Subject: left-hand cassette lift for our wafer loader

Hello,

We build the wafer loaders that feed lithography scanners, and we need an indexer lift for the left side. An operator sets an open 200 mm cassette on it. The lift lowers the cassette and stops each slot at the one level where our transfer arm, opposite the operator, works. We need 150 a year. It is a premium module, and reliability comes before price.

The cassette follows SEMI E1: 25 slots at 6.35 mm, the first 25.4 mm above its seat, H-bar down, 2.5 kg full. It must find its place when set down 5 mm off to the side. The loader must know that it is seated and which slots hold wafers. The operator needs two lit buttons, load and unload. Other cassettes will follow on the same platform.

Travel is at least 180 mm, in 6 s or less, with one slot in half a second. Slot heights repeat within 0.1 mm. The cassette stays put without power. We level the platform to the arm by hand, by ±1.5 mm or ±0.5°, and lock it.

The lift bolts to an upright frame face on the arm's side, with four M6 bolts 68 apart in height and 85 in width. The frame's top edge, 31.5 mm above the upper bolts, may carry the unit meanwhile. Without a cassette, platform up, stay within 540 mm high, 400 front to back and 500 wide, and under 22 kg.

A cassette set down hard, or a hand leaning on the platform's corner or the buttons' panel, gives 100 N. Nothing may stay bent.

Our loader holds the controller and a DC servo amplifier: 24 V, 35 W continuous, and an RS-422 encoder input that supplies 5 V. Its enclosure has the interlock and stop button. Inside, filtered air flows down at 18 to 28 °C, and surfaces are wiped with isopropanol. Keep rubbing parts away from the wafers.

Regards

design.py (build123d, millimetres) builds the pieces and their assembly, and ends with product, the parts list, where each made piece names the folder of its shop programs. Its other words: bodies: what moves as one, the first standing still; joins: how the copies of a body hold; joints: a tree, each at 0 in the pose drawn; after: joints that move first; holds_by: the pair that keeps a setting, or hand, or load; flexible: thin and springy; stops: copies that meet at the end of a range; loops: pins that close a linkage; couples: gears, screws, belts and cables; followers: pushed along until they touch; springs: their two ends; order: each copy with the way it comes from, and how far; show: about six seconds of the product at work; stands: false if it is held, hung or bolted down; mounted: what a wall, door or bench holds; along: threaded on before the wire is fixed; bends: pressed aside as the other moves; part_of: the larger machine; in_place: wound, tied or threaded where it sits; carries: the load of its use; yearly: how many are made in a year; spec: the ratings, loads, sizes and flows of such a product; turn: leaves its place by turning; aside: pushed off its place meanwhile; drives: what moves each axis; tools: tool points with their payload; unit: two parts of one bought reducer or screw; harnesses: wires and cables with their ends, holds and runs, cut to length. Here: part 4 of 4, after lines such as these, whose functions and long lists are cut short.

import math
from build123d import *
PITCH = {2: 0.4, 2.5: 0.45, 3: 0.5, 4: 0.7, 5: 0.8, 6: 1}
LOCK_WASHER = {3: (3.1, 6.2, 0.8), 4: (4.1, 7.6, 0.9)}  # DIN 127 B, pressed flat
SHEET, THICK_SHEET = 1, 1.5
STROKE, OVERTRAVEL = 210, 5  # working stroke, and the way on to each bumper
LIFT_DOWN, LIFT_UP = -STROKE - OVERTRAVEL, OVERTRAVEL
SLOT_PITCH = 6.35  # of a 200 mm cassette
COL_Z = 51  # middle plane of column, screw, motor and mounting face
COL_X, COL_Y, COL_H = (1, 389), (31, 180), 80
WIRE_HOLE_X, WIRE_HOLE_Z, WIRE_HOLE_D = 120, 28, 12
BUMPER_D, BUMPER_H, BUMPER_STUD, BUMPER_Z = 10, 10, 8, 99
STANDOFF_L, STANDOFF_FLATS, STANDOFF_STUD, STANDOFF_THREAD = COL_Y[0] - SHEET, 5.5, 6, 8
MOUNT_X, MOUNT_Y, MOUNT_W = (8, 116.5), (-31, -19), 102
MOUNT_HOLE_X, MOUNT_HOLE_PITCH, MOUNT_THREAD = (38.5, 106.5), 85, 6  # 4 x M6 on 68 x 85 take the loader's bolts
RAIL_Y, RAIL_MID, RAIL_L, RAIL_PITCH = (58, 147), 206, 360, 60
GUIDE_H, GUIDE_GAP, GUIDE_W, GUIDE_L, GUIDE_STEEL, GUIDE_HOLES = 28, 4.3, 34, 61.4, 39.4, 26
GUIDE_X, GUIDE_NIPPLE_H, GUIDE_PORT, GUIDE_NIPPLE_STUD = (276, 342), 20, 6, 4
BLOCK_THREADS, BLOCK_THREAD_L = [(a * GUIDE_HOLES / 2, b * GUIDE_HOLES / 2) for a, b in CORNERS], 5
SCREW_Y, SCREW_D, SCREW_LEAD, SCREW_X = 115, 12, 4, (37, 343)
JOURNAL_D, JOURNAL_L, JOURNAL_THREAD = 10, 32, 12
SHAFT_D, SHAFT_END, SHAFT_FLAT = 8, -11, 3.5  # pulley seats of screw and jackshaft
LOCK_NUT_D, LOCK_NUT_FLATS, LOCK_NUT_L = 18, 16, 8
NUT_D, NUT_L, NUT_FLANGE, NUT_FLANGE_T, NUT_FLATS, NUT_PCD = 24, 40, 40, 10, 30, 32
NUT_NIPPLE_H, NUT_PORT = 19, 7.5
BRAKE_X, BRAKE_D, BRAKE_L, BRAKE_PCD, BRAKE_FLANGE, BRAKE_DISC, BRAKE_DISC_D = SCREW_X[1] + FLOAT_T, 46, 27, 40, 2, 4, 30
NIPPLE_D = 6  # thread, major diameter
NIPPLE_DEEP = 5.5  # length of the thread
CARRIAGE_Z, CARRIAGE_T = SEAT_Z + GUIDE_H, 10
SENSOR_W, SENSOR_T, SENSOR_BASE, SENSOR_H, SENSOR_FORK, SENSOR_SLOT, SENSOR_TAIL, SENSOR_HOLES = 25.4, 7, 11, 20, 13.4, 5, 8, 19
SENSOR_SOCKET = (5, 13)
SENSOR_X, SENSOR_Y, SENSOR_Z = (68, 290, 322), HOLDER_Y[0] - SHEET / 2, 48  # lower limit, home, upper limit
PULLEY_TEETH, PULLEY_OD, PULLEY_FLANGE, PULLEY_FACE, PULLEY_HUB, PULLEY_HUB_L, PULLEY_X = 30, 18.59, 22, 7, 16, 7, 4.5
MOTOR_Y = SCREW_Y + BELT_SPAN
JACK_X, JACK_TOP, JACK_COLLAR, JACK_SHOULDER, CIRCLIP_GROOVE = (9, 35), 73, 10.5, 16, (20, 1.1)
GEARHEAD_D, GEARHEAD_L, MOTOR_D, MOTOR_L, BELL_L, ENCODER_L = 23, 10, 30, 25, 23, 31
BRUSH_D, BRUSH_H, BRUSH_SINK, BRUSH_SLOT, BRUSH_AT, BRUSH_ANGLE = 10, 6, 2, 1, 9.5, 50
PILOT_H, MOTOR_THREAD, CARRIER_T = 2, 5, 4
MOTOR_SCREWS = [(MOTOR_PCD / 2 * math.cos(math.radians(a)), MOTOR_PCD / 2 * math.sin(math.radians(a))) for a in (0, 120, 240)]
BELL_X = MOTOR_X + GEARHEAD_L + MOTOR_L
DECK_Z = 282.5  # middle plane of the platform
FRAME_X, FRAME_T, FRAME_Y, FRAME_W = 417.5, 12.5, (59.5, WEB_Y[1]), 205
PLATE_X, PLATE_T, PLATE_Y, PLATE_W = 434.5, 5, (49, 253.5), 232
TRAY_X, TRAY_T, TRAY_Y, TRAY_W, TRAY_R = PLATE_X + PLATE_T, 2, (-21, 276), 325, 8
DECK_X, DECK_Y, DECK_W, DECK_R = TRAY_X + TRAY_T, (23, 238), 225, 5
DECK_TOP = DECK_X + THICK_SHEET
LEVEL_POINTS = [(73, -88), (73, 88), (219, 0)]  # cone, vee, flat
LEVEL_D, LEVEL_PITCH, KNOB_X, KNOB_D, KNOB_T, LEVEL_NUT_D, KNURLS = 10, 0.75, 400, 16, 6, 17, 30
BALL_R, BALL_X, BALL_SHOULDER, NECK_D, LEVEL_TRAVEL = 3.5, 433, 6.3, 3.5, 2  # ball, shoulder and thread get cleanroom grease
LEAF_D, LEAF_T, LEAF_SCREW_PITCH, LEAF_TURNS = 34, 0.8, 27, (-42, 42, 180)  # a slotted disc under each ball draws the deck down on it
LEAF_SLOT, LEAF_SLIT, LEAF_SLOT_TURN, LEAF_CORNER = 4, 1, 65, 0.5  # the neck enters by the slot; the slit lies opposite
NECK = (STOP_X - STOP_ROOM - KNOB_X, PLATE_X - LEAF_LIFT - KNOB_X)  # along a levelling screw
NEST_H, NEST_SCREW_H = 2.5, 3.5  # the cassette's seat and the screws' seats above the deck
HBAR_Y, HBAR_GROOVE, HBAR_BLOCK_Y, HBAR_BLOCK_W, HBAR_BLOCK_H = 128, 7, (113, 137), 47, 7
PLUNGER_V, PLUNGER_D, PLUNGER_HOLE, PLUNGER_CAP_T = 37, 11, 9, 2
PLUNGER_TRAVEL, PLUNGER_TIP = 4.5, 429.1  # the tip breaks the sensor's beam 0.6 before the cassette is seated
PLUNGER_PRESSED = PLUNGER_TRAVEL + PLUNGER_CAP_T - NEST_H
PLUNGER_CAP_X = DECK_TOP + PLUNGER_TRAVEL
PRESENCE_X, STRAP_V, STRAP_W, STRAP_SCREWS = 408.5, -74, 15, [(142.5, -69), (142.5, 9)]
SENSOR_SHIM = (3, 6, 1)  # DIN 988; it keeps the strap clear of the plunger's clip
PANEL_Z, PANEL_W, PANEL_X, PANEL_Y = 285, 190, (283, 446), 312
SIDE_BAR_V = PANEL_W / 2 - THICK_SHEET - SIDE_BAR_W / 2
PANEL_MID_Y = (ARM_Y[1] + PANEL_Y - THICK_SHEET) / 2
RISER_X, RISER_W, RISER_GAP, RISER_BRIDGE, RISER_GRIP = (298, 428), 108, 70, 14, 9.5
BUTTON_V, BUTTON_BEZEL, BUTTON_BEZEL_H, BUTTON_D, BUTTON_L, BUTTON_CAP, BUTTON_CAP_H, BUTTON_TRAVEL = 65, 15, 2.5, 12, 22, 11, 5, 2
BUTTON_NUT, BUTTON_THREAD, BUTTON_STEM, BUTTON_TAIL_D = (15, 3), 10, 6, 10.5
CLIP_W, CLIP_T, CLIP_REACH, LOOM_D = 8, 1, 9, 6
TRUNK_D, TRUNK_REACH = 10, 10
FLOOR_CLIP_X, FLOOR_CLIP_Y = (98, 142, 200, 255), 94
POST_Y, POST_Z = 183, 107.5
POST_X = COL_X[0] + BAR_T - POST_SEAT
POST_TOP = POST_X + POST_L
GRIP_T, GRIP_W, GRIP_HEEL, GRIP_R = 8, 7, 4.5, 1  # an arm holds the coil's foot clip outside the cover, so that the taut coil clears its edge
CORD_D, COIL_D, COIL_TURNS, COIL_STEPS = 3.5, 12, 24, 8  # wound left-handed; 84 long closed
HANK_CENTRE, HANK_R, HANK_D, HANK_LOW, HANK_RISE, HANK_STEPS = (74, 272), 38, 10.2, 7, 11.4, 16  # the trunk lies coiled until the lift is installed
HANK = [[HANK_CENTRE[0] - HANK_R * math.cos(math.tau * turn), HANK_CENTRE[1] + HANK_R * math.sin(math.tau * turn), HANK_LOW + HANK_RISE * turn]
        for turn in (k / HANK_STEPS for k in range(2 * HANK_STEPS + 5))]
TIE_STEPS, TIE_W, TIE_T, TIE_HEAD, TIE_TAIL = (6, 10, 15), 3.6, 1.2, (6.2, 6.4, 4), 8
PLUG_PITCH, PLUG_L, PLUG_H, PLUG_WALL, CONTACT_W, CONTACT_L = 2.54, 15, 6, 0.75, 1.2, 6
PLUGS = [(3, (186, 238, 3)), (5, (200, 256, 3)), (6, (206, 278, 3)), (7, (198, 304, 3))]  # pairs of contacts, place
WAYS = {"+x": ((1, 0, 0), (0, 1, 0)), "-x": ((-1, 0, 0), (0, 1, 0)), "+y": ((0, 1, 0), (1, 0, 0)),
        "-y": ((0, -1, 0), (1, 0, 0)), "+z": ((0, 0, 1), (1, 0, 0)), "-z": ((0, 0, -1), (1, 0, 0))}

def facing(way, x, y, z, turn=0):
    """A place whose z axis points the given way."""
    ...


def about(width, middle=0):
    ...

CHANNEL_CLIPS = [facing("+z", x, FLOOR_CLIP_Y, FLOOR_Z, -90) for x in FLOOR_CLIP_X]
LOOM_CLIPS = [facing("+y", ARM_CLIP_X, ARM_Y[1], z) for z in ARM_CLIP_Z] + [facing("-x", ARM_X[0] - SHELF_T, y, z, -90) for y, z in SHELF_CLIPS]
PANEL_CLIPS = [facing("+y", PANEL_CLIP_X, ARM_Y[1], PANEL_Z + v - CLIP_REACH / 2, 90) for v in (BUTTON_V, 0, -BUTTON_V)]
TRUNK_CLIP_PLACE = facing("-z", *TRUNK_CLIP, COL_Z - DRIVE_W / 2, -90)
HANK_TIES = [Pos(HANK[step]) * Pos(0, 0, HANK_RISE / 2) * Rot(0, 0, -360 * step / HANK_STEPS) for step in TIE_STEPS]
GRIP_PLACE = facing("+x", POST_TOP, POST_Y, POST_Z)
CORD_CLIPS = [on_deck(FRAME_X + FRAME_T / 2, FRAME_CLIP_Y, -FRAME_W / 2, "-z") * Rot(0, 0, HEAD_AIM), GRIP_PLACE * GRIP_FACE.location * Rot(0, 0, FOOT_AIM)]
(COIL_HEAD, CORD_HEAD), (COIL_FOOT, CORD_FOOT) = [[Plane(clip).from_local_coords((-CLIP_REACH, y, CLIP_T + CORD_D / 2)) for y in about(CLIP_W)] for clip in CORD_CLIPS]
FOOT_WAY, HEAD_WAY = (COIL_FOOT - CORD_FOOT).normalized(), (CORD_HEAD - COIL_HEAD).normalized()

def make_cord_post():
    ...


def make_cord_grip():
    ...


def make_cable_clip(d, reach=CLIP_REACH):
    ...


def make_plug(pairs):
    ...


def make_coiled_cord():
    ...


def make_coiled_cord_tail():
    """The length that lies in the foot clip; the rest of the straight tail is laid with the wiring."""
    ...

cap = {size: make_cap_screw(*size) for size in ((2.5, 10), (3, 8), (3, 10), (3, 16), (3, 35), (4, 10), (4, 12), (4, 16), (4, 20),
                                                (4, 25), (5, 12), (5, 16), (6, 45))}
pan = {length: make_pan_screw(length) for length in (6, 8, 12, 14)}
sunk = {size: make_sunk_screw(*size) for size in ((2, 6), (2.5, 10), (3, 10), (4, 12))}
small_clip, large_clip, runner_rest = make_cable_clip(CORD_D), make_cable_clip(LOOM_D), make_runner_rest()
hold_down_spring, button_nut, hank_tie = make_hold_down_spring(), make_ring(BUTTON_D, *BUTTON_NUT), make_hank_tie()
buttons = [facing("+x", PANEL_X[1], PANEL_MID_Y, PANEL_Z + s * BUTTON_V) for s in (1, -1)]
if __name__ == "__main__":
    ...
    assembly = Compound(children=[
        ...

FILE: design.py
        *[place * Pos(0, 0, -THICK_SHEET - BUTTON_NUT[1]) * button_nut for place in buttons],  # Button nut
        *[place * small_clip for place in PANEL_CLIPS],  # Panel clip
        *[place * Pos(0, 0, 2 * CLIP_T) * pan[8] for place in PANEL_CLIPS],  # Panel clip screw
        *[place * large_clip for place in LOOM_CLIPS],  # Loom clip
        *[place * Pos(0, 0, 2 * CLIP_T) * cap[3, 8] for place in LOOM_CLIPS],  # Loom clip screw

        GRIP_PLACE * make_cord_grip(),  # Cord grip-1
        facing("+x", POST_X, POST_Y, POST_Z) * make_cord_post(),  # Cord post-1
        facing("-x", COL_X[0], POST_Y, POST_Z) * sunk[3, 10],  # Cord post screw-1
        facing("+x", POST_TOP + GRIP_T, POST_Y, POST_Z) * pan[14],  # Cord grip screw-1
        TRUNK_CLIP_PLACE * make_cable_clip(TRUNK_D, TRUNK_REACH),  # Trunk clip-1
        TRUNK_CLIP_PLACE * Pos(0, 0, 2 * CLIP_T) * pan[8],  # Trunk clip screw-1
        *[place * small_clip for place in CORD_CLIPS],  # Cord clip
        *[place * Pos(0, 0, 2 * CLIP_T) * pan[8] for place in CORD_CLIPS],  # Cord clip screw
        Location() * make_coiled_cord(),  # Coiled cord-1
        Location() * make_coiled_cord_tail(),  # Coiled cord tail-1
        *[place * hank_tie for place in HANK_TIES],  # Hank tie
        Pos(PLUGS[0][1]) * make_plug(PLUGS[0][0]),  # Drive plug-1
        Pos(PLUGS[1][1]) * make_plug(PLUGS[1][0]),  # Encoder plug-1
        Pos(PLUGS[2][1]) * make_plug(PLUGS[2][0]),  # Sensor plug-1
        Pos(PLUGS[3][1]) * make_plug(PLUGS[3][0]),  # Panel plug-1
    ])


def made(name, material, finish, **more):
    return {name: {"folder": name.lower().replace(" ", "_").replace("-", "_"), "material": material, "finish": finish, **more}}


def thread(male, d, pitch, start, end):
    return {"male": male, "d": d, "pitch": pitch, "from": list(start), "to": list(end)}


def each(name, last, first=1):
    return [f"{name}-{k}" for k in range(first, last + 1)]


def put(copies, way, travel=40):
    return {"put": [copies] if isinstance(copies, str) else copies, "from": list(WAYS[way][0]), "travel": travel}


def rings(bearing, k):
    return [f"{bearing} inner ring-{k}", f"{bearing} outer ring-{k}"]


ALUMINIUM, CAST, STAINLESS, ACETAL = "aluminium 6061-T6", "aluminium A356", "stainless steel 304", "acetal (POM)"
SOFT_ALUMINIUM, SPRING_STAINLESS = "aluminium 5052-H32", "stainless spring steel 301"
STEEL, FREE_STAINLESS, HARD_STAINLESS, BRASS = "steel C45", "stainless steel 303", "stainless steel 420", "brass C360"
GUIDE = "profile rail and carriage 15, standard, 360 long, two carriages, 11.4 kN"
BALL_SCREW = "ball screw and nut 12 x 4, ground C5, preloaded, thread 306 long, 8.8 kN"
BRAKE = "spring-applied brake 0.5 N m, 24 V 7 W, bore 6, 46 x 27, flange"
MOTOR = "DC servo motor 24 V 10 W, 3000 rpm, 30 dia, with planetary gearhead 4:1 and 200-line encoder with RS-422 line driver"
SLOT_SENSOR = {"bought": "slotted optical sensor 5 mm, 5 to 24 V 35 mA, NPN, 3-pin socket", "material": "PBT-GF30", "finish": "black plastic", "grams": 4}
DOWELS = [("Mounting", 2, "Column-1"), ("Support", 1, "Column-1"), ("Cantilever", 2, "Carriage plate-1"), ("Frame", 2, "Cantilever bracket-1"),
          ("Arm angle", 2, "Column-1"), ("Arm", 2, "Arm angle-1")]
FASTENERS = {
    "ISO4762 M2.5x10": ["Motor screw"],
    "ISO4762 M3x8": ["Cover foot screw", "Loom clip screw"],
    "ISO4762 M3x10": ["Stand screw", "Bearing cap screw"],
    "ISO4762 M3x16": ["Mapping sensor screw"],
    "ISO4762 M3x35": ["Brake screw"],
    "ISO4762 M4x10": ["Guide block screw"],
    "ISO4762 M4x12": ["Head plate screw", "Clamp screw"],
    "ISO4762 M4x16": ["Drive housing screw", "Riser screw"],
    "ISO4762 M4x20": ["Hook screw", "Rail screw", "Nut flange screw", "Arm angle screw"],
    "ISO4762 M4x25": ["Cover bar screw"],
    "ISO4762 M5x12": ["Support screw", "Cantilever screw"],
    "ISO4762 M5x16": ["Nut housing screw", "Foot plate screw", "Frame screw", "Arm screw"],
    "ISO4762 M6x45": ["Mounting bracket bolt"],
    "ISO7045 M3x6": ["Flag screw", "Cover screw", "Panel screw", "Switch plate screw"],
    "ISO7045 M3x8": ["Channel clip screw", "Panel clip screw", "Cord clip screw", "Trunk clip screw"],
    "ISO7045 M3x12": ["Travel sensor screw"],
    "ISO7045 M3x14": ["Cassette sensor screw", "Cord grip screw"],
    "ISO7380 M3x6": ["Belt cover screw", "Drive cover screw", "Strap screw", "Tray screw"],
    "ISO7380 M3x8": ["Deck screw", "Hold-down screw"],
    "ISO7380 M3x12": ["Locator screw"],
    "ISO10642 M2x6": ["Plunger cap screw"],
    "ISO10642 M2.5x10": ["Runner rest screw"],
    "ISO10642 M3x10": ["Cassette guide screw", "Front rest screw", "Cord post screw"],
    "ISO10642 M4x12": ["Motor plate screw"],
    "ISO4026 M3x5": ["Knob set screw"],
    "ISO4026 M4x4": ["Pulley set screw"],
    "ISO4032 M3": ["Travel sensor nut", "Cassette sensor nut"],
    "ISO7089 M3": ["Tray washer", "Cover washer"],
    "ISO7089 M4": ["Clamp washer", "Drive washer", "Arm angle washer"],
    "DIN6799 3.2": ["Plunger clip"],
}

# Wiring. The loader's controller feeds and fuses everything through four plugs, and its stop circuit cuts motor and brake:
#   drive plug   armature 24 V PWM, 0.7 A (1.5 A peak), from the servo amplifier; brake coil 24 V, 0.3 A, from its brake relay; each a twisted pair
#   encoder plug 5 V, 0.1 A; A, B and index to the amplifier as RS-422 signals; four twisted pairs, on the pins of the usual 10-way line-driver socket
#   sensor plug  24 V, 0.14 A; lower limit, home, upper limit and cassette present (through the coiled cord) to four inputs
#   panel plug   24 V, 0.06 A; load and unload buttons and the mapping sensor to three inputs, two lamps from two outputs
SENSOR_LEADS = [("24V", "brown", 0.035), ("0V", "blue", 0.035), ("OUT", "grey", 0.01)]
CASSETTE_LEADS = [(net, colour, amps) for (net, _, amps), colour in zip(SENSOR_LEADS, ("red", "white", "orange"))]
BRAKE_LEADS = [("+", "blue", 0.3), ("-", "black", 0.3)]
BUTTON_LEADS = [("COM", "red", 0.01), ("NO", "white", 0.01), ("LAMP+", "orange", 0.015), ("LAMP-", "white", 0.015)]
PLUG_NAMES = ("drive plug", "encoder plug", "sensor plug", "panel plug")
PAIR_D = {0.14: 2, 0.34: 3.1}  # two hook-up wires, twisted from end to end without a jacket
TWISTED_PAIRS = [  # end, plug, mm2, colour beside the black wire, amps; each wire's net, and its pins at the end and in the plug
    ("motor", "drive plug", 0.34, "red", 0.7, [("+", 1, 1), ("-", 2, 2)]),
    ("brake", "drive plug", 0.14, "blue", 0.3, [("+", 1, 3), ("-", 2, 4)]),
    ("encoder", "encoder plug", 0.14, "red", 0.1, [("5V", 1, 2), ("0V", 2, 3)]),
    *[("encoder", "encoder plug", 0.14, colour, 0.02, [(f"{line}+", pin, pin + 3), (f"{line}-", pin + 1, pin + 2)])
      for line, pin, colour in (("A", 3, "yellow"), ("B", 5, "white"), ("Z", 7, "orange"))],
]
CIRCUITS = {
    "sensor plug": [(end, "AWG26", SENSOR_LEADS) for end in ("lower", "home", "upper")] + [("cassette", "AWG24", CASSETTE_LEADS)],
    "panel plug": [("load", "AWG24", BUTTON_LEADS), ("unload", "AWG24", BUTTON_LEADS)],
}


def wires_of(plug):
    leads = [(end, pin, size, *lead) for end, size, leads in CIRCUITS[plug] for pin, lead in enumerate(leads, 1)]
    return [[f"{end.upper()} {net}", f"{plug}.{k}", f"{end}.{pin}", f"{size} {colour}", amps] for k, (end, pin, size, net, colour, amps) in enumerate(leads, 1)]


def twisted_pair(end, plug, mm2, colour, amps, wires):
    return {"kind": f"2x{mm2} {colour} twisted pair", "d": PAIR_D[mm2], "from": end, "to": plug,
            "cores": [[f"{end.upper()} {net}", str(near), str(far), tint, amps] for (net, near, far), tint in zip(wires, (colour, "black"))]}


def lead(copy, at, way, by="lead", **more):
    return {"on": copy, "by": by, "at": list(at), "out": list(WAYS[way][0] if isinstance(way, str) else way), **more}


def clipped(copy, place, d, reach=CLIP_REACH):
    loop = Plane(place)
    return {"by": copy, "at": list(loop.from_local_coords((-reach, 0, CLIP_T + d / 2))), "along": list(loop.y_dir)}


def fork(at, way):
    return {"at": list(at), "along": list(WAYS[way][0])}


CHANNEL_WIRE_Y, PANEL_WIRE_X = FLOOR_CLIP_Y + CLIP_REACH, 287
COILED_CORD = {"kind": "3x0.14 cable", "d": CORD_D, "from": "cord", "to": "plug",
               "cores": [[f"CASSETTE {net}", str(pin), str(pin), colour, amps] for pin, (net, colour, amps) in enumerate(SENSOR_LEADS, 1)]}
FOOT_PLUG = {"by": "JST SM 3", "at": [27, 203, 115], "row": [0, 1, 0]}
BRAKE_PLUG = {"by": "JST SM 2", "at": [360, 76, 30], "row": [0, 1, 0]}
TIED = [step + turn * HANK_STEPS for turn in (0, 1) for step in TIE_STEPS]
HANK_WAY = [item for step, following, length in zip(TIED, [*TIED[1:], None], (60, 74, 104, 60, 74, 159)) for item in (f"h{step}", length, *HANK[step + 1:following])]
MAIN_HARNESS = {
    "name": "Main", "after": "Switch plate screw-4",
    "ends": {
        "motor": lead("Motor end bell-1", (BELL_X + BRUSH_AT, MOTOR_Y + 4, COL_Z - MOTOR_D / 2), "-z"),
        "encoder": lead("Motor encoder-1", (BELL_X + BELL_L + 8, MOTOR_Y, COL_Z - MOTOR_D / 2), "-z"),
        "brake": {**BRAKE_PLUG, "out": [-1, 0, 0], "mates": "Brake lead.plug", "fitted_in_place": True},
        **{end: lead(f"Travel sensor-{k + 1}", (SENSOR_X[k], SENSOR_Y, SENSOR_Z - SENSOR_TAIL), "-z", "JST PH 3", row=[0, 1, 0], keyed="numbered sleeves", after="Stand screw-6")
           for k, end in enumerate(("lower", "home", "upper"))},
        "mapping": lead("Mapping sensor-1", (RISER_X[1], PANEL_MID_Y, PANEL_Z), "-x"),
        "load": lead("Load button body-1", (PANEL_X[1] - BUTTON_L, PANEL_MID_Y, PANEL_Z + BUTTON_V), "-x", "solder"),
        "unload": lead("Unload button body-1", (PANEL_X[1] - BUTTON_L, PANEL_MID_Y, PANEL_Z - BUTTON_V), "-x", "solder"),
        "cassette": {**FOOT_PLUG, "out": [-1, 0, 0], "mates": "Cord foot.plug"},
        **{plug: lead(f"{plug.capitalize()}-1", at, "-x", f"Dupont 2x{pairs}", drawn=f"{plug.capitalize()}-1", row=[0, 1, 0], fitted_in_place=True)
           for plug, (pairs, at) in zip(PLUG_NAMES, PLUGS)},
    },
    "holds": {
        **{f"c{k}": clipped(f"Channel clip-{k}", place, CORD_D) for k, place in enumerate(CHANNEL_CLIPS, 1)},
        **{f"l{k}": clipped(f"Loom clip-{k}", place, LOOM_D) for k, place in enumerate(LOOM_CLIPS, 1)},
        **{f"b{k}": clipped(f"Panel clip-{k}", place, CORD_D) for k, place in enumerate(PANEL_CLIPS, 1)},
        **{f"h{step}": {"by": f"Hank tie-{k}", "at": HANK[step], "along": list(Plane(place).y_dir), "after": f"Hank tie-{k}"}
           for k, (first, place) in enumerate(zip(TIE_STEPS, HANK_TIES), 1) for step in (first, first + HANK_STEPS)},
        "trunk": clipped("Trunk clip-1", TRUNK_CLIP_PLACE, TRUNK_D, TRUNK_REACH),
        "top": fork((305, CHANNEL_WIRE_Y, 24), "-x"), "middle": fork((272, CHANNEL_WIRE_Y, 24), "-x"), "hole": fork((WIRE_HOLE_X, 124, 25), "+y"),
        "p1": fork((PANEL_WIRE_X, PANEL_MID_Y, 270), "-z"), "p2": fork((PANEL_WIRE_X, PANEL_MID_Y, 205), "-z"),
        "m1": fork((130, 200, 14), "-x"), "m2": fork((92, 195, 11), "-x"), "foot": fork((HANK_CENTRE[0] - HANK_R, 226, 8), "+y"),
        "fan": fork((HANK_CENTRE[0] + 72, HANK_CENTRE[1] + 8, 11), "+x"),
    },
    "runs": [
        {"via": ["brake", 56, [336, 88, 30], [328, 101, 26], "top"], "cover": "twisted"},
        ["upper", 37, [320, 92, 27], "top"], ["top", 33, "middle"], ["home", 38, [288, 92, 27], "middle"],
        ["middle", 17, "c4", 56, "c3", 59, "c2", 37, [124, 109, 24], "hole"],
        ["lower", 55, [66, 92, 28], [76, 103, 25], "c1", 37, [116, 109, 24], "hole"],
        {"via": ["hole", 98, [WIRE_HOLE_X, 142, WIRE_HOLE_Z], [WIRE_HOLE_X, 174, WIRE_HOLE_Z], [112, 191, 17], "m2"], "cover": "grey sleeve"},
        {"via": ["load", 82, "b1", 130, [305, PANEL_MID_Y, PANEL_Z + BUTTON_V], [PANEL_WIRE_X, PANEL_MID_Y, 332], "p1"], "cover": "twisted"},
        ["mapping", 85, "b2", 65, [305, PANEL_MID_Y, PANEL_Z], "p1"], ["p1", 66, "p2"],
        {"via": ["unload", 82, "b3", 66, [305, PANEL_MID_Y, PANEL_Z - BUTTON_V], "p2"], "cover": "twisted"},
        {"via": ["p2", 38, "l1", 72, [272, 297, 137], "l2", 77, [279, 300, 84], [269, 290, 72], "l3", 54, "l4", 158, [255, 202, 28], [190, 197, 15], "m1"], "cover": "white ties"},
        {"via": ["motor", 35, "m1"], "cover": "twisted"}, ["encoder", 55, [160, 204, 20], "m1"], ["m1", 39, "m2"], ["m2", 26.5, "trunk", 50, "foot"],
        {"via": ["cassette", 150, [11, 199, 106], [18, 189, 95], [26, 184.5, 75], [34, 184.5, 28], [36, 202, 7], "foot"], "cover": "white ties"},
        {"via": ["foot", 135, *HANK[:TIED[0]], *HANK_WAY, [104, 306, 30], [128, 284, 16], "fan"], "cover": "white ties", "dressed": True},
        *[["fan", length, [x - PLUG_L, y, PLUG_H], plug] for plug, (_, (x, y, _)), length in zip(PLUG_NAMES, PLUGS, (66, 62, 62, 62))],
    ],
    "wires": [wire for plug in CIRCUITS for wire in wires_of(plug)],
    "cables": [*[twisted_pair(*pair) for pair in TWISTED_PAIRS],
               {"kind": "3x0.14 grey cable", "d": 3, "from": "mapping", "to": "panel plug",
                "cores": [[f"MAPPING {net}", str(pin), str(pin + 2 * len(BUTTON_LEADS)), colour, amps] for pin, (net, colour, amps) in enumerate(SENSOR_LEADS, 1)]}],
}
INLINE_PLUG = {"by": "JST SM 3", "body": "carriage", "at": [400, 116, 254], "row": [0, 1, 0]}
SHORT_HARNESSES = [
    {"name": "Brake lead", "after": "Support screw-4",
     "ends": {"coil": lead("Brake body-1", (BRAKE_X + BRAKE_L / 2, SCREW_Y - BRAKE_D / 2, COL_Z), "-y"), "plug": {**BRAKE_PLUG, "out": [1, 0, 0], "mates": "Main.brake"}},
     "runs": [{"via": ["coil", 45, [380, 77, 45], "plug"], "cover": "twisted"}],
     "wires": [[f"BRAKE {net}", f"coil.{k}", f"plug.{k}", f"AWG26 {colour}", amps] for k, (net, colour, amps) in enumerate(BRAKE_LEADS, 1)]},
    {"name": "Cord foot", "after": "Cord clip screw-2",
     "ends": {"cord": lead("Coiled cord tail-1", CORD_FOOT, -FOOT_WAY), "plug": {**FOOT_PLUG, "out": [1, 0, 0], "mates": "Main.cassette"}},
     "runs": [["cord", 27, "plug"]], "cables": [COILED_CORD]},
    {"name": "Cord head", "after": "Cord clip screw-1",
     "ends": {"cord": lead("Coiled cord-1", CORD_HEAD, HEAD_WAY), "plug": {**INLINE_PLUG, "out": [0, 0, -1], "mates": "Cassette sensor.plug"}},
     "runs": [["cord", 113, [428, 127, 176], [416, 115, 174], [400, 115, 188], "plug"]], "cables": [COILED_CORD]},
    {"name": "Cassette sensor", "after": "Cord clip screw-1",
     "ends": {"sensor": lead("Cassette sensor-1", (PRESENCE_X - SENSOR_TAIL + 2, HBAR_Y, DECK_Z + PLUNGER_V - SENSOR_SOCKET[1] / 2), "-z"),
              "plug": {**INLINE_PLUG, "out": [0, 0, 1], "mates": "Cord head.plug"}},
     "runs": [{"via": ["sensor", 50, [405, 122, 293], "plug"], "cover": "white ties"}],
     "wires": [[f"CASSETTE {net}", f"sensor.{k}", f"plug.{k}", f"AWG24 {colour}", amps] for k, (net, colour, amps) in enumerate(CASSETTE_LEADS, 1)]},
]

SEATS = ("cone", "vee", "flat")
BALLS = {seat: [BALL_X, y, DECK_Z + v] for seat, (y, v) in zip(SEATS, LEVEL_POINTS)}
LEVEL_TILT = 1.6  # degrees, with the screws at opposite ends of their travel
LEVEL_TURN = 360 * LEVEL_TRAVEL / LEVEL_PITCH  # the setting range; run up together, the screws go on until knobs and nuts meet
LOCK_TURN = 360 * (FRAME_X - KNOB_X - 2 * KNOB_T) / LEVEL_PITCH  # a lock nut runs back as far as the knob

product = {
    "name": "Wafer cassette indexer lift, left hand",
    "yearly": 150,
    "part_of": "wafer loader of a lithography scanner",
    "stands": False,  # it is bolted to the loader with +x up
    "mounted": ["Mounting bracket-1"],
    "pieces": {
        **made("Column", CAST, "aluminium", inside="#4a4943 paint"),
        **made("Mounting bracket", CAST, "#8f8c88 aluminium", threads=[thread(False, MOUNT_THREAD, PITCH[MOUNT_THREAD], *[(y, v, x - MOUNT_X[0]) for y in MOUNT_Y])
                                                                       for x in MOUNT_HOLE_X for v in about(MOUNT_HOLE_PITCH)]),
        **made("Cantilever bracket", CAST, "#4a4943 paint"),
        **made("Hook angle", ALUMINIUM, "aluminium"),
        **made("Clamp plate", ALUMINIUM, "aluminium"),
        **made("Head plate", ALUMINIUM, "aluminium"),
        **made("Cover bar", ALUMINIUM, "aluminium"),
        **made("Column cover", STAINLESS, "brushed stainless steel"),
        **made("Fixed support", STEEL, "blackened steel"),
        **made("Floating support", STEEL, "blackened steel"),
        **made("Bearing cap", STEEL, "blackened steel"),
        **made("Bearing spacer", FREE_STAINLESS, "stainless steel"),
        **made("Nut housing", ALUMINIUM, "aluminium"),
        **made("Carriage plate", ALUMINIUM, "#45443f anodised aluminium"),
        **made("Sensor flag", STAINLESS, "stainless steel"),
        **made("Sensor stand", STAINLESS, "stainless steel"),
        **made("Foot plate", ALUMINIUM, "aluminium"),
        **made("Belt cover", STAINLESS, "brushed stainless steel"),
        **made("Drive housing", ALUMINIUM, "aluminium"),
        **made("Drive cover", SOFT_ALUMINIUM, "aluminium"),
        **made("Motor plate", ALUMINIUM, "aluminium"),
        **made("Jackshaft", FREE_STAINLESS, "stainless steel"),
        **made("Platform frame", ALUMINIUM, "aluminium", threads=[thread(False, LEVEL_D, LEVEL_PITCH, (y, v, 0), (y, v, FRAME_T)) for y, v in LEVEL_POINTS]),
        **made("Levelling screw", HARD_STAINLESS, "stainless steel", threads=[thread(True, LEVEL_D, LEVEL_PITCH, (0, 0, KNOB_T), (0, 0, NECK[0]))]),
        **made("Levelling knob", BRASS, "nickel"),
        **made("Levelling lock nut", BRASS, "nickel", threads=[thread(False, LEVEL_D, LEVEL_PITCH, (0, 0, 0), (0, 0, KNOB_T))]),
        **made("Cone seat", HARD_STAINLESS, "stainless steel"),
        **made("Vee seat", HARD_STAINLESS, "stainless steel"),
        **made("Flat seat", HARD_STAINLESS, "stainless steel"),
        **made("Levelled plate", ALUMINIUM, "aluminium"),
        **made("Hold-down spring", SPRING_STAINLESS, "#8a6f4d stainless steel", flexible=True),  # its stress relief turns it brown
        **made("Hold-down stop", FREE_STAINLESS, "stainless steel"),
        **made("Tray", ALUMINIUM, "#aeaeac anodised aluminium"),
        **made("Deck plate", STAINLESS, "brushed stainless steel"),
        **made("Inner cassette guide", ACETAL, "#ecebe2 plastic"),
        **made("Outer cassette guide", ACETAL, "#ecebe2 plastic"),
        **made("Inner locator", ACETAL, "black plastic"),
        **made("Outer locator", ACETAL, "black plastic"),
        **made("Crossbar block", ACETAL, "black plastic"),
        **made("Runner rest", ACETAL, "black plastic"),
        **made("Front rest", FREE_STAINLESS, "stainless steel"),
        **made("Presence plunger", FREE_STAINLESS, "stainless steel"),
        **made("Plunger cap", ACETAL, "white plastic"),
        **made("Plunger spring", SPRING_STAINLESS, "stainless steel"),
        **made("Sensor strap", STAINLESS, "stainless steel"),
        **made("Arm angle", ALUMINIUM, "grey anodised aluminium"),
        **made("Panel arm", ALUMINIUM, "nickel"),
        **made("Panel riser", ALUMINIUM, "aluminium"),
        **made("Panel side bar", ALUMINIUM, "aluminium"),
        **made("Panel cover", STAINLESS, "brushed stainless steel"),
        **made("Switch plate", STAINLESS, "brushed stainless steel"),
        **made("Cord post", FREE_STAINLESS, "stainless steel"),
        **made("Cord grip", ACETAL, "white plastic"),
        **{name: {"bought": size, "finish": "stainless steel"} for size, names in FASTENERS.items() for name in names},
        "Guide rail": {"bought": GUIDE, "material": "bearing steel", "finish": "ground steel", "grams": 520},
        "Guide block": {"bought": GUIDE, "material": "bearing steel", "finish": "ground steel", "grams": 180,
                        "threads": [thread(False, 4, PITCH[4], (u, v, GUIDE_H), (u, v, GUIDE_H - BLOCK_THREAD_L)) for u, v in BLOCK_THREADS]
                                   + [thread(False, 4, PITCH[4], (GUIDE_L / 2, 0, GUIDE_NIPPLE_H), (GUIDE_L / 2 - GUIDE_PORT, 0, GUIDE_NIPPLE_H))]},
        "Block grease nipple": {"bought": "grease nipple M4, straight, for a size 15 carriage", "material": "brass", "finish": "nickel", "grams": 1,
                                "threads": [thread(True, 4, PITCH[4], (0, 0, 0), (0, 0, -GUIDE_NIPPLE_STUD))]},
        "Nut grease nipple": {"bought": "grease nipple M6, DIN 71412 C, 90 degrees", "material": "zinc steel", "finish": "zinc steel", "grams": 8.3,
                              "threads": [thread(True, NIPPLE_D, PITCH[NIPPLE_D], (0, 0, -NIPPLE_DEEP), (0, 0, 0))]},
        **{f"{place} dowel": {"bought": "hardened dowel pin 4 m6 x 12, steel, ISO 8734", "material": "hardened steel, 60 HRC", "finish": "ground steel", "grams": 1.18}
           for place, _, _ in DOWELS},
        "Ball screw": {"bought": BALL_SCREW, "material": "bearing steel", "finish": "bright steel", "grams": 285,
                       "threads": [thread(True, SCREW_D, SCREW_LEAD, (0, 0, 0), (0, 0, SCREW_X[1] - SCREW_X[0])),
                                   thread(True, JOURNAL_D, 1, (0, 0, -JOURNAL_L), (0, 0, JOURNAL_THREAD - JOURNAL_L))]},
        "Ball nut": {"bought": BALL_SCREW, "material": "bearing steel", "finish": "grey steel", "grams": 137,
                     "threads": [thread(False, SCREW_D, SCREW_LEAD, (0, 0, -NUT_FLANGE_T), (0, 0, NUT_L - NUT_FLANGE_T)),
                                 thread(False, NIPPLE_D, PITCH[NIPPLE_D], (0, NUT_NIPPLE_H, -NUT_FLANGE_T / 2), (0, NUT_NIPPLE_H - NUT_PORT, -NUT_FLANGE_T / 2))]},
        "Bearing lock nut": {"bought": "ball screw bearing lock nut M10 x 1, 16 across flats x 8", "material": "steel", "finish": "blackened steel", "grams": 9,
                             "threads": [thread(False, JOURNAL_D, 1, (0, 0, 0), (0, 0, LOCK_NUT_L))]},
        **{f"Thrust bearing {ring} ring": {"bought": "angular contact bearing 7000, 10 x 26 x 8, P5, sealed, matched back to back", "material": "bearing steel",
                                           "finish": "ground steel", "grams": grams} for ring, grams in (("inner", 6), ("outer", 13))},
        **{f"{bearing} {ring} ring": {"bought": size} for bearing, size in (("Floating bearing", "BEARING 608"), ("Jackshaft bearing", "BEARING 698"))
           for ring in ("inner", "outer")},
        "Shaft circlip": {"bought": "shaft circlip DIN 471 8 x 0.8", "material": "spring steel", "finish": "blackened steel", "grams": 0.2, "flexible": True},
        "Bore circlip": {"bought": "bore circlip DIN 472 19 x 1", "material": "spring steel", "finish": "blackened steel", "grams": 0.8, "flexible": True},
        "Brake key": {"bought": "parallel key DIN 6885 A 2 x 2 x 8", "material": "steel C45", "finish": "bright steel", "grams": 0.3},
        "Brake body": {"bought": BRAKE, "material": "mild steel S235", "finish": "zinc steel", "grams": 200},
        "Brake rotor": {"bought": BRAKE, "material": "steel hub, aluminium disc with linings", "finish": "black linings", "grams": 13},
        "Pulley": {"bought": "timing pulley GT2, 30 teeth, 6 mm belt, bore 8", "material": "aluminium 6061", "finish": "aluminium", "grams": 8.4,
                   "threads": [thread(False, 4, PITCH[4], (a * SHAFT_D / 2, b * SHAFT_D / 2, PULLEY_HUB_L / 2), (a * PULLEY_HUB / 2, b * PULLEY_HUB / 2, PULLEY_HUB_L / 2))
                               for a, b in ((1, 0), (0, -1))]},
        "Timing belt": {"bought": "timing belt round-tooth 2 mm, 6 wide, endless, 244 long, 122 teeth", "material": "rubber", "finish": "black rubber", "grams": 1.8,
                        "flexible": True},
        "Coupling": {"bought": "bellows coupling 2 N m, 25 x 32, clamp hubs, bores 6 and 8", "material": "aluminium 6061", "finish": "aluminium", "grams": 30},
        "Motor gearhead": {"bought": MOTOR, "material": "steel", "finish": "stainless steel", "grams": 28,
                           "threads": [thread(False, 2.5, PITCH[2.5], (u, v, 0), (u, v, MOTOR_THREAD)) for u, v in MOTOR_SCREWS]},
        "Motor shaft": {"bought": MOTOR, "material": "steel", "finish": "bright steel", "grams": 9},
        "Motor case": {"bought": MOTOR, "material": "steel", "finish": "black paint", "grams": 105},
        "Motor end bell": {"bought": MOTOR, "material": "aluminium", "finish": "aluminium", "grams": 50},
        "Motor brush cap": {"bought": MOTOR, "material": "bakelite", "finish": "black plastic", "grams": 1},
        "Motor encoder": {"bought": MOTOR, "material": "PBT-GF30", "finish": "black plastic", "grams": 45},
        "Bumper": {"bought": "urethane bumper 10 x 10, stud M4 x 8", "material": "rubber PU", "finish": "#c9a35a rubber", "grams": 2,
                   "threads": [thread(True, 4, PITCH[4], (0, 0, 0), (0, 0, -BUMPER_STUD))]},
        "Cover standoff": {"bought": "hexagon spacer M3 x 30, male and female, nickel-plated brass", "material": "brass", "finish": "nickel", "grams": 6.5,
                           "threads": [thread(True, 3, PITCH[3], (0, 0, 0), (0, 0, -STANDOFF_STUD)), thread(False, 3, PITCH[3], (0, 0, STANDOFF_L), (0, 0, STANDOFF_L - STANDOFF_THREAD))]},
        "Plunger bush": {"bought": "wrapped composite bush 4 x 5.5 x 4", "material": "mild steel strip with sintered bronze and PTFE lining", "finish": "tin-plated steel",
                         "grams": 0.34},

        **{f"{place} lock washer": {"bought": "spring lock washer M{}, DIN 127 B, {} x {} x {}".format(m, *LOCK_WASHER[m]), "material": SPRING_STAINLESS,
                                    "finish": "stainless steel", "grams": {3: 0.11, 4: 0.19}[m]} for place, m in (("Cover", 3), ("Clamp", 4), ("Drive", 4), ("Arm angle", 4))},
        "Travel sensor": SLOT_SENSOR,
        "Cassette sensor": SLOT_SENSOR,
        "Cassette sensor shim": {"bought": "shim ring DIN 988, {} x {} x {}".format(*SENSOR_SHIM), "material": STAINLESS, "finish": "stainless steel", "grams": 0.17},
        "Mapping sensor": {"bought": "photoelectric sensor 10.8 x 31 x 20, diffuse laser spot, 300 mm, NPN 24 V 30 mA, with 2 m of cable", "material": "PBT-GF30", "finish": "grey plastic",
                           "grams": 12},
        **{f"{job} button {part}": {"bought": f"lit push button 15 x 15, 12 mm hole, momentary, 24 V LED, {colour}", "material": "PC",
                                    "finish": f"{tint} plastic" if part == "cap" else "#cfcfca plastic", "grams": grams,
                                    "threads": [thread(True, BUTTON_D, 1, (0, 0, 0), (0, 0, -BUTTON_THREAD))] if part == "body" else []}
           for job, colour, tint in (("Load", "green", "#4f8f4a"), ("Unload", "amber", "#b0622c")) for part, grams in (("body", 4), ("cap", 1))},
        "Button nut": {"bought": "knurled ring nut M12x1, 15 x 3", "material": "brass", "finish": "nickel", "grams": 1.5,
                       "threads": [thread(False, BUTTON_D, 1, (0, 0, 0), (0, 0, 3))]},
        **{name: {"bought": f"nylon P-clip {d} mm, 8 wide, M3, natural", "material": "PA6", "finish": "white plastic", "grams": 0.4, "flexible": True}
           for name, d in (("Channel clip", CORD_D), ("Panel clip", CORD_D), ("Cord clip", CORD_D), ("Loom clip", LOOM_D), ("Trunk clip", TRUNK_D))},
        "Hank tie": {"bought": "cable tie 3.6 x 140, nylon, 180 N", "material": "pa66", "finish": "black plastic", "grams": 0.5, "flexible": True},
        **{plug.capitalize(): {"bought": f"crimp socket housing 2.54 mm, 2 x {pairs} contacts, latched, 3 A", "material": "PBT-GF30", "finish": "black plastic", "grams": 2}
           for plug, (pairs, _) in zip(PLUG_NAMES, PLUGS)},
        **{name: {"bought": "retractile coiled cord 3 x 0.14 mm2, PUR, 3.5 dia, coil 12 dia", "material": "TPU", "finish": "black rubber", "grams": grams, "flexible": True}
           for name, grams in (("Coiled cord", 10), ("Coiled cord tail", 0.1))},
    },
    "bodies": {
        "frame": ["Column-1"],
        "carriage": ["Carriage plate-1", *each("Guide block", 4), *each("Guide block screw", 16), "Ball nut-1", "Nut housing-1", *each("Nut flange screw", 4),
                     *each("Nut housing screw", 4), "Sensor flag-1", *each("Flag screw", 2), "Cantilever bracket-1", *each("Cantilever screw", 6),
                     "Platform frame-1", *each("Frame screw", 3), "Cord clip-1", "Cord clip screw-1",
                     *each("Block grease nipple", 4), "Nut grease nipple-1", *each("Cantilever dowel", 2), *each("Frame dowel", 2), "Coiled cord-1"],
        **{f"{seat} screw": [f"Levelling screw-{k}", f"Levelling knob-{k}", f"Knob set screw-{k}"] for k, seat in enumerate(SEATS, 1)},
        **{f"{seat} nut": [f"Levelling lock nut-{k}"] for k, seat in enumerate(SEATS, 1)},
        "deck": ["Levelled plate-1", "Cone seat-1", "Vee seat-1", "Flat seat-1", *each("Hold-down spring", 3), *each("Hold-down stop", 3), *each("Hold-down screw", 6),
                 "Tray-1", "Tray washer-1", "Tray screw-1", "Deck plate-1", *each("Deck screw", 2), "Inner cassette guide-1", "Outer cassette guide-1", *each("Cassette guide screw", 4),
                 "Inner locator-1", "Outer locator-1", "Crossbar block-1", *each("Locator screw", 6), *each("Runner rest", 2), *each("Runner rest screw", 2),
                 "Plunger bush-1", "Plunger spring-1", "Sensor strap-1", *each("Strap screw", 2), "Cassette sensor-1", *each("Cassette sensor screw", 2),
                 *each("Cassette sensor shim", 2), *each("Cassette sensor nut", 2), *each("Front rest", 2), *each("Front rest screw", 2)],
        "ball screw": ["Ball screw-1", *each("Thrust bearing inner ring", 2), "Bearing spacer-1", "Bearing lock nut-1", "Floating bearing inner ring-1",
                       "Shaft circlip-1", "Brake key-1", "Brake rotor-1", "Pulley-1", *each("Pulley set screw", 2)],
        "jackshaft": ["Jackshaft-1", *each("Jackshaft bearing inner ring", 2), "Coupling-1", "Motor shaft-1", "Pulley-2", *each("Pulley set screw", 4, 3)],
        "plunger": ["Presence plunger-1", "Plunger cap-1", "Plunger cap screw-1", "Plunger clip-1"],
        "load button": ["Load button cap-1"],
        "unload button": ["Unload button cap-1"],
    },
    "joins": [
        *[[pin, host, "press"] for place, count, host in DOWELS for pin in each(f"{place} dowel", count)],
        *[[f"{seat} seat-1", "Levelled plate-1", "press"] for seat in ("Cone", "Vee", "Flat")],
        *[[ring, "Jackshaft-1", "press"] for ring in each("Jackshaft bearing inner ring", 2)],
        ["Plunger bush-1", "Levelled plate-1", "press"],  # sold oversize for an H7 hole, and drawn at its nominal size
        ["Floating bearing inner ring-1", "Ball screw-1", "press"],  # the journal comes ground k5, and is drawn at its nominal size
        ["Coiled cord tail-1", "Cord clip-2", "clamp"],
        ["Coupling-1", "Jackshaft-1", "clamp"],
        ["Coupling-1", "Motor shaft-1", "clamp"],
    ],
    "joints": [
        {"name": "lift", "type": "slide", "on": "frame", "moves": "carriage", "at": [GUIDE_X[0], RAIL_Y[1], CARRIAGE_Z], "axis": [1, 0, 0], "range": [LIFT_DOWN, LIFT_UP]},
        {"name": "ball screw", "type": "hinge", "on": "frame", "moves": "ball screw", "at": [SCREW_X[0], SCREW_Y, COL_Z], "axis": [1, 0, 0]},
        {"name": "jackshaft", "type": "hinge", "on": "frame", "moves": "jackshaft", "at": [JACK_X[0], MOTOR_Y, COL_Z], "axis": [1, 0, 0]},
        *[joint for k, seat in enumerate(SEATS, 1) for joint in (
            {"name": f"{seat} screw", "type": "screw", "on": "carriage", "moves": f"{seat} screw", "at": [FRAME_X, *BALLS[seat][1:]], "axis": [1, 0, 0],
             "pitch": LEVEL_PITCH, "range": [-LEVEL_TURN, LEVEL_TURN], "after": {f"{seat} nut": -LEVEL_TURN}, "holds_by": [f"Levelling lock nut-{k}", "Platform frame-1"]},
            {"name": f"{seat} nut", "type": "screw", "on": f"{seat} screw", "moves": f"{seat} nut", "at": [FRAME_X, *BALLS[seat][1:]], "axis": [1, 0, 0],
             "pitch": LEVEL_PITCH, "range": [-LOCK_TURN, 0]})],  # at mid height; a nut's run changes by what its screw is turned
        # The deck rides on the cone's ball, which spins under it (tilt); the vee's ball lifts one side (lean); the flat's swings it about the other two (turn)
        {"name": "level", "type": "ball", "on": "cone screw", "moves": "deck", "at": BALLS["cone"], "axis": [1e-6, 0, 1],
         "range": {"tilt": [-LEVEL_TURN, LEVEL_TURN], "lean": [-LEVEL_TILT, LEVEL_TILT], "turn": [-LEVEL_TILT, LEVEL_TILT]}},
        {"name": "cassette plunger", "type": "slide", "on": "deck", "moves": "plunger", "at": [PLATE_X, HBAR_Y, DECK_Z + PLUNGER_V], "axis": [-1, 0, 0],
         "range": [0, PLUNGER_TRAVEL]},
        *[{"name": name, "type": "slide", "on": "frame", "moves": name, "at": [PANEL_X[1], PANEL_MID_Y, PANEL_Z + s * BUTTON_V], "axis": [-1, 0, 0],
           "range": [0, BUTTON_TRAVEL]} for name, s in (("load button", 1), ("unload button", -1))],
    ],
    "stops": [
        {"joint": "lift", "at": LIFT_DOWN, "between": ["Carriage plate-1", "Bumper-1"]},
        {"joint": "lift", "at": LIFT_UP, "between": ["Carriage plate-1", "Bumper-2"]},
        *[{"joint": f"{seat} nut", "at": -LOCK_TURN, "between": [f"Levelling lock nut-{k}", f"Levelling knob-{k}"]} for k, seat in enumerate(SEATS, 1)],
        {"joint": "cassette plunger", "at": 0, "between": ["Plunger clip-1", "Levelled plate-1"]},
        {"joint": "cassette plunger", "at": PLUNGER_TRAVEL, "between": ["Plunger cap-1", "Deck plate-1"]},
    ],
    "loops": [{"type": "slot", "between": ["deck", "vee screw"], "at": BALLS["vee"], "along": [0, 0, 1], "axis": [1, 0, 0]}],
    "followers": [{"joint": "level.turn", "between": ["Flat seat-1", "Levelling screw-3"], "toward": 1}],
    "couples": [
        {"follows": "ball screw", "drive": "lift", "ratio": -360 / SCREW_LEAD, "between": ["Ball screw-1", "Ball nut-1"], "unit": True},
        {"follows": "jackshaft", "drive": "ball screw", "between": ["Pulley-2", "Pulley-1"], "belt": "Timing belt-1"},
    ],
    "bends": [[f"Hold-down spring-{k}", f"Levelling screw-{k}"] for k in (1, 2, 3)],
    "springs": [
        {"copy": "Plunger spring-1", "from": ["deck", [TRAY_X, HBAR_Y, DECK_Z + PLUNGER_V]], "to": ["plunger", [PLUNGER_CAP_X, HBAR_Y, DECK_Z + PLUNGER_V]]},
        {"copy": "Coiled cord-1", "from": ["frame", list(COIL_FOOT)], "to": ["carriage", list(CORD_HEAD)]},
    ],
    # 0.032 N m x 4 x 0.85 (gearhead, belt) x 2 pi x 0.9 / 4 mm gives 150 N; 3000 rpm gives 50 mm/s
    "drives": [{"joint": "lift", "by": ["Motor gearhead-1", "Motor shaft-1"], "rated": 150, "peak": 330, "speed": 50, "brake": True}],
    "tools": [{"on": "Crossbar block-1", "at": [DECK_TOP + NEST_H, HBAR_Y, DECK_Z], "payload_kg": 2.5}],
    "carries": [{"on": [*each("Front rest", 2), *each("Runner rest", 2)], "newtons": 25, "way": [-1, 0, 0]}],  # a full cassette
    "harnesses": [MAIN_HARNESS, *SHORT_HARNESSES],
    "order": [
        put("Column-1", "+z"),
        put("Support dowel-1", "+z", 90),
        put(each("Mounting dowel", 2), "-y"),
        put(each("Arm angle dowel", 2), "+y"),
        put("Mounting bracket-1", "-y"),
        {"put": each("Mounting bracket bolt", 4), "path": [[0, 50, 0], [0, 0, 80]]},
        put("Hook angle-1", "-y"),
        put(each("Hook screw", 3), "+x", 70),
        put("Clamp plate-1", "-y"),
        put(each("Clamp washer", 4), "-y"),
        put(each("Clamp lock washer", 4), "-y"),
        put(each("Clamp screw", 4), "-y"),
        *[step for k in (1, 2, 3) for step in (
            {"group": f"travel sensor {k}", "steps": [put(f"Sensor stand-{k}", "+z"), put(f"Travel sensor-{k}", "-x"),
                                                      put(each("Travel sensor screw", 2 * k, 2 * k - 1), "-x"), put(each("Travel sensor nut", 2 * k, 2 * k - 1), "+x")]},
            put(f"@travel sensor {k}", "+z", 90))],
        put(each("Stand screw", 6), "+z", 90),
        put(each("Channel clip", 4), "+z", 90),
        put(each("Channel clip screw", 4), "+z", 90),
        {"group": "ball screw", "steps": [
            put(["Ball screw-1", "Ball nut-1"], "+z"),
            put("Nut grease nipple-1", "+z"),
            put("Nut housing-1", "+x", 100),
            put(each("Nut flange screw", 4), "-x", 320),
            put("Sensor flag-1", "-y"),
            put(each("Flag screw", 2), "-y"),
            {"group": "fixed support", "steps": [put("Fixed support-1", "+z"), put(rings("Thrust bearing", 1), "+x"), put(rings("Thrust bearing", 2), "+x"),
                                                 put("Bearing cap-1", "+x"), put(each("Bearing cap screw", 4), "+x")]},
            put("@fixed support", "-x", 70),
            put("Bearing spacer-1", "-x"),
            put("Bearing lock nut-1", "-x"),
            put("Pulley-1", "-x"),
            put("Pulley set screw-1", "+y"),
            put("Pulley set screw-2", "+z"),
            put(rings("Floating bearing", 1), "+x"),
            put("Shaft circlip-1", "+x"),
            put("Brake key-1", "+y"),
            put("Floating support-1", "+x"),
            put(["Brake body-1", "Brake rotor-1"], "+x"),
            put(each("Brake screw", 3), "+x", 50)]},
        put("@ball screw", "+z", 90),
        put(each("Support screw", 4), "-z"),
        put(["Guide rail-1", *each("Guide block", 2)], "+z"),
        put(["Guide rail-2", *each("Guide block", 4, 3)], "+z"),
        put(each("Rail screw", 4) + each("Rail screw", 10, 7), "+z", 50),
        {**put(each("Rail screw", 6, 5) + each("Rail screw", 12, 11), "+z", 50), "aside": {copy: [-130, 0, 0] for copy in each("Guide block", 4)}},
        *[{"put": [f"Block grease nipple-{k}", f"Block grease nipple-{k + 2}"], "path": [[out, 0, 0], [0, 0, 30]]} for k, out in ((1, -10), (2, 10))],
        {"group": "cantilever", "steps": [put("Carriage plate-1", "+z"), put(each("Cantilever dowel", 2), "+z"), put("Cantilever bracket-1", "+z"),
                                          put(each("Cantilever screw", 6), "-z"), put(each("Frame dowel", 2), "+x")]},
        put("@cantilever", "+z"),
        put(each("Guide block screw", 16), "+z"),
        # Housing, nut flange and supports stay finger tight while the carriage is run through its stroke. Housing and flange are tightened
        # 100 above the foot, where a key reaches the flange along the channel, and the supports with the carriage at the head
        put(each("Nut housing screw", 4), "+z"),
        {"group": "head", "steps": [put("Head plate-1", "+x"), put("Bumper-2", "-x")]},
        put("@head", "+x", 60),
        put(each("Head plate screw", 4), "+x"),
        {"group": "cover bar", "steps": [put("Cover bar-1", "+z"), put("Bumper-1", "+x"), put("Cord post-1", "+x"), put("Cord post screw-1", "-x"),
                                         put("Cord grip-1", "+x"), put("Cord grip screw-1", "+x")]},
        put("@cover bar", "+z"),
        put(each("Cover bar screw", 2), "+z"),
        put("Foot plate-1", "-x"),
        put(each("Foot plate screw", 4), "-x"),
        {"group": "drive", "steps": [
            put("Drive housing-1", "+x"),
            {"group": "jackshaft", "steps": [put("Jackshaft-1", "+x"), put(rings("Jackshaft bearing", 1), "-x"), put(rings("Jackshaft bearing", 2), "+x", 50)]},
            put("@jackshaft", "-x", 90),
            put("Bore circlip-1", "-x"),
            put("Pulley-2", "-x"),
            put("Pulley set screw-3", "+y"),
            put("Pulley set screw-4", "+z", 60),
            put("Coupling-1", "+x", 50),
            {"group": "motor", "steps": [
                put("Motor plate-1", "+x"),
                put(["Motor gearhead-1", "Motor shaft-1", "Motor case-1", "Motor end bell-1", *each("Motor brush cap", 2), "Motor encoder-1"], "+x"),
                put(each("Motor screw", 3), "-x")]},
            put("@motor", "+x"),
            put(each("Motor plate screw", 2), "+x", 110)]},
        {"put": ["@drive"], "path": [[20, 0, 0], [0, 100, 0]]},
        {"put": ["Timing belt-1"], "in_place": "wound"},  # it is endless, and is slipped over the pulleys while the drive is loose
        put(each("Drive washer", 4), "+x"),
        put(each("Drive lock washer", 4), "+x"),
        put(each("Drive housing screw", 4), "+x"),
        put("Trunk clip-1", "-z"),
        put("Trunk clip screw-1", "-z"),
        put("Drive cover-1", "+y"),
        put(each("Drive cover screw", 4), "+y"),
        put("Belt cover-1", "-x"),
        put(each("Belt cover screw", 4), "-x"),
        put("Platform frame-1", "+x"),
        put(each("Frame screw", 3), "+x"),
        {"group": "deck", "steps": [
            put("Levelled plate-1", "+x"),
            put(["Cone seat-1", "Vee seat-1", "Flat seat-1", "Plunger bush-1"], "-x"),
            {"group": "tray", "steps": [put("Tray-1", "+x"), put(["Inner cassette guide-1", "Outer cassette guide-1"], "+x"), put(each("Cassette guide screw", 4), "-x")]},
            put("@tray", "+x"),
            put("Deck plate-1", "+x"),
            put("Tray washer-1", "+x"),
            put("Tray screw-1", "+x"),
            put(each("Deck screw", 2), "+x"),
            put(["Inner locator-1", "Outer locator-1", "Crossbar block-1"], "+x"),
            put(each("Locator screw", 6), "+x"),
            put(each("Runner rest", 2) + each("Front rest", 2), "+x"),
            put(each("Runner rest screw", 2) + each("Front rest screw", 2), "+x"),
            put("Plunger spring-1", "+x"),
            {"group": "plunger", "steps": [put("Presence plunger-1", "+x"), put("Plunger cap-1", "+x"), put("Plunger cap screw-1", "+x")]},
            put("@plunger", "+x", 50),
            put("Plunger clip-1", "-y", 20),
            {"group": "cassette sensor", "steps": [put("Sensor strap-1", "+x"), put(each("Cassette sensor shim", 2), "-y"), put("Cassette sensor-1", "-y"),
                                                   put(each("Cassette sensor screw", 2), "-y"), put(each("Cassette sensor nut", 2), "+y")]},
            put("@cassette sensor", "-x"),
            put(each("Strap screw", 2), "-x"),
            *[step for k, a in enumerate(LEAF_TURNS, 1) for step in (
                {"group": f"leveller {k}", "steps": [put(f"Levelling screw-{k}", "+x"), put(f"Hold-down stop-{k}", "+x"),
                                                     {"put": [f"Hold-down spring-{k}"], "from": list(Vector(0, -1, 0).rotate(Axis.X, a + LEAF_SLOT_TURN)), "travel": LEAF_D}]},
                put(f"@leveller {k}", "-x"))],
            put(each("Hold-down screw", 6), "-x")]},
        put("@deck", "+x", 50),  # not a straight push: a key from below, through their threaded holes, runs the three screws into the frame by turns
        put(each("Levelling lock nut", 3), "-x"),
        put(each("Levelling knob", 3), "-x"),
        put(each("Knob set screw", 3), "+y", 10),
        {"put": ["Coiled cord-1", "Coiled cord tail-1"], "in_place": "threaded"},  # one cord; its two clips are folded round it
        put("Cord clip-1", "-z", 20),
        put("Cord clip screw-1", "-z", 20),
        *[{"put": [copy], "from": list(Plane(CORD_CLIPS[1]).z_dir), "travel": 20} for copy in ("Cord clip-2", "Cord clip screw-2")],
        {"group": "arm angle", "steps": [put("Arm angle-1", "+y"), put(each("Arm dowel", 2), "+x")]},
        put("@arm angle", "+y", 110),
        put(each("Arm angle washer", 4), "+y", 120),
        put(each("Arm angle lock washer", 4), "+y", 120),
        put(each("Arm angle screw", 4), "+y", 130),
        {"put": ["Panel arm-1"], "path": [[10, 0, 0], [0, 40, 0]]},
        put(each("Arm screw", 3), "-x"),
        put(["Panel riser-1", *each("Panel side bar", 2)], "+y"),
        put(each("Riser screw", 8), "+y"),
        put("Mapping sensor-1", "+x"),
        put(each("Mapping sensor screw", 2), "+x"),
        put(each("Panel clip", 3), "+y"),
        put(each("Panel clip screw", 3), "+y"),
        put(each("Loom clip", 2), "+y"),
        put(each("Loom clip screw", 2), "+y"),
        put(each("Loom clip", 4, 3), "-x", 20),
        put(each("Loom clip screw", 4, 3), "-x", 20),
        {"group": "panel", "steps": [
            put("Switch plate-1", "+x"),
            put(["Load button body-1", "Load button cap-1"], "+x"),
            put(["Unload button body-1", "Unload button cap-1"], "+x"),
            put(each("Button nut", 2), "-x")]},
        put([f"{plug.capitalize()}-1" for plug in PLUG_NAMES], "+z"),  # plugs and P-clips go on as the harness is laid, not before it
        put("@panel", "+x"),
        put(each("Switch plate screw", 2), "-z"),
        put(each("Switch plate screw", 4, 3), "+z"),
        {"put": each("Hank tie", 3), "in_place": "tied"},
        put("Panel cover-1", "+y"),
        put(each("Panel screw", 4), "+y"),
        put(each("Cover standoff", 2), "-y"),
        put("Column cover-1", "+x", 430),
        *[put(each(name, 2), "+z") for name in ("Cover washer", "Cover lock washer", "Cover foot screw")],
        put(each("Cover screw", 2), "-y"),
        put(each("Cover screw", 6, 3), "+x"),
        put("Cover screw-7", "-z"),
    ],
    "show": [
        {"move": {"cassette plunger": PLUNGER_PRESSED}, "seconds": 0.3},
        {"move": {"load button": BUTTON_TRAVEL}, "seconds": 0.2},
        {"move": {"load button": 0}, "seconds": 0.2},
        {"move": {"lift": -STROKE}, "seconds": 2},
        *[{"move": {"lift": k * 4 * SLOT_PITCH - STROKE}, "seconds": 0.4} for k in (1, 2, 3)],
        {"move": {"unload button": BUTTON_TRAVEL}, "seconds": 0.15},
        {"move": {"unload button": 0}, "seconds": 0.15},
        {"move": {"lift": 0}, "seconds": 1.5},
        {"move": {"cassette plunger": 0}, "seconds": 0.3},
    ],
    "spec": {
        "grams": 18000,
        "size": [485, 355, 445], "wafer": 200, "volts": 24, "watts": 29, "range_c": [18, 28],
        "work": [{"drive": "jackshaft", "by": "motor", "out": "lift", "travel": STROKE, "newtons": 85, "rated": 115}],  # carriage, deck and a full cassette
        "loads": [{"on": "Tray-1", "newtons": 100, "way": [-1, 0, 0], "at": [DECK_X, HBAR_Y, DECK_Z]},  # a cassette set down hard
                  {"on": "Tray-1", "newtons": 100, "way": [-1, 0, 0], "at": [DECK_X, TRAY_Y[1] - TRAY_R, DECK_Z + TRAY_W / 2 - TRAY_R]},  # a hand on the tray's corner
                  {"on": "Switch plate-1", "newtons": 100, "way": [-1, 0, 0], "at": [PANEL_X[1], PANEL_MID_Y, PANEL_Z + SIDE_BAR_V]}],  # a hand leaning on the panel
        "mates": [["Mounting bracket-1", "M6"], ["Crossbar block-1", "cassette H-bar 200", [DECK_TOP + NEST_H, HBAR_Y, DECK_Z], [1, 0, 0]]],
    },
}
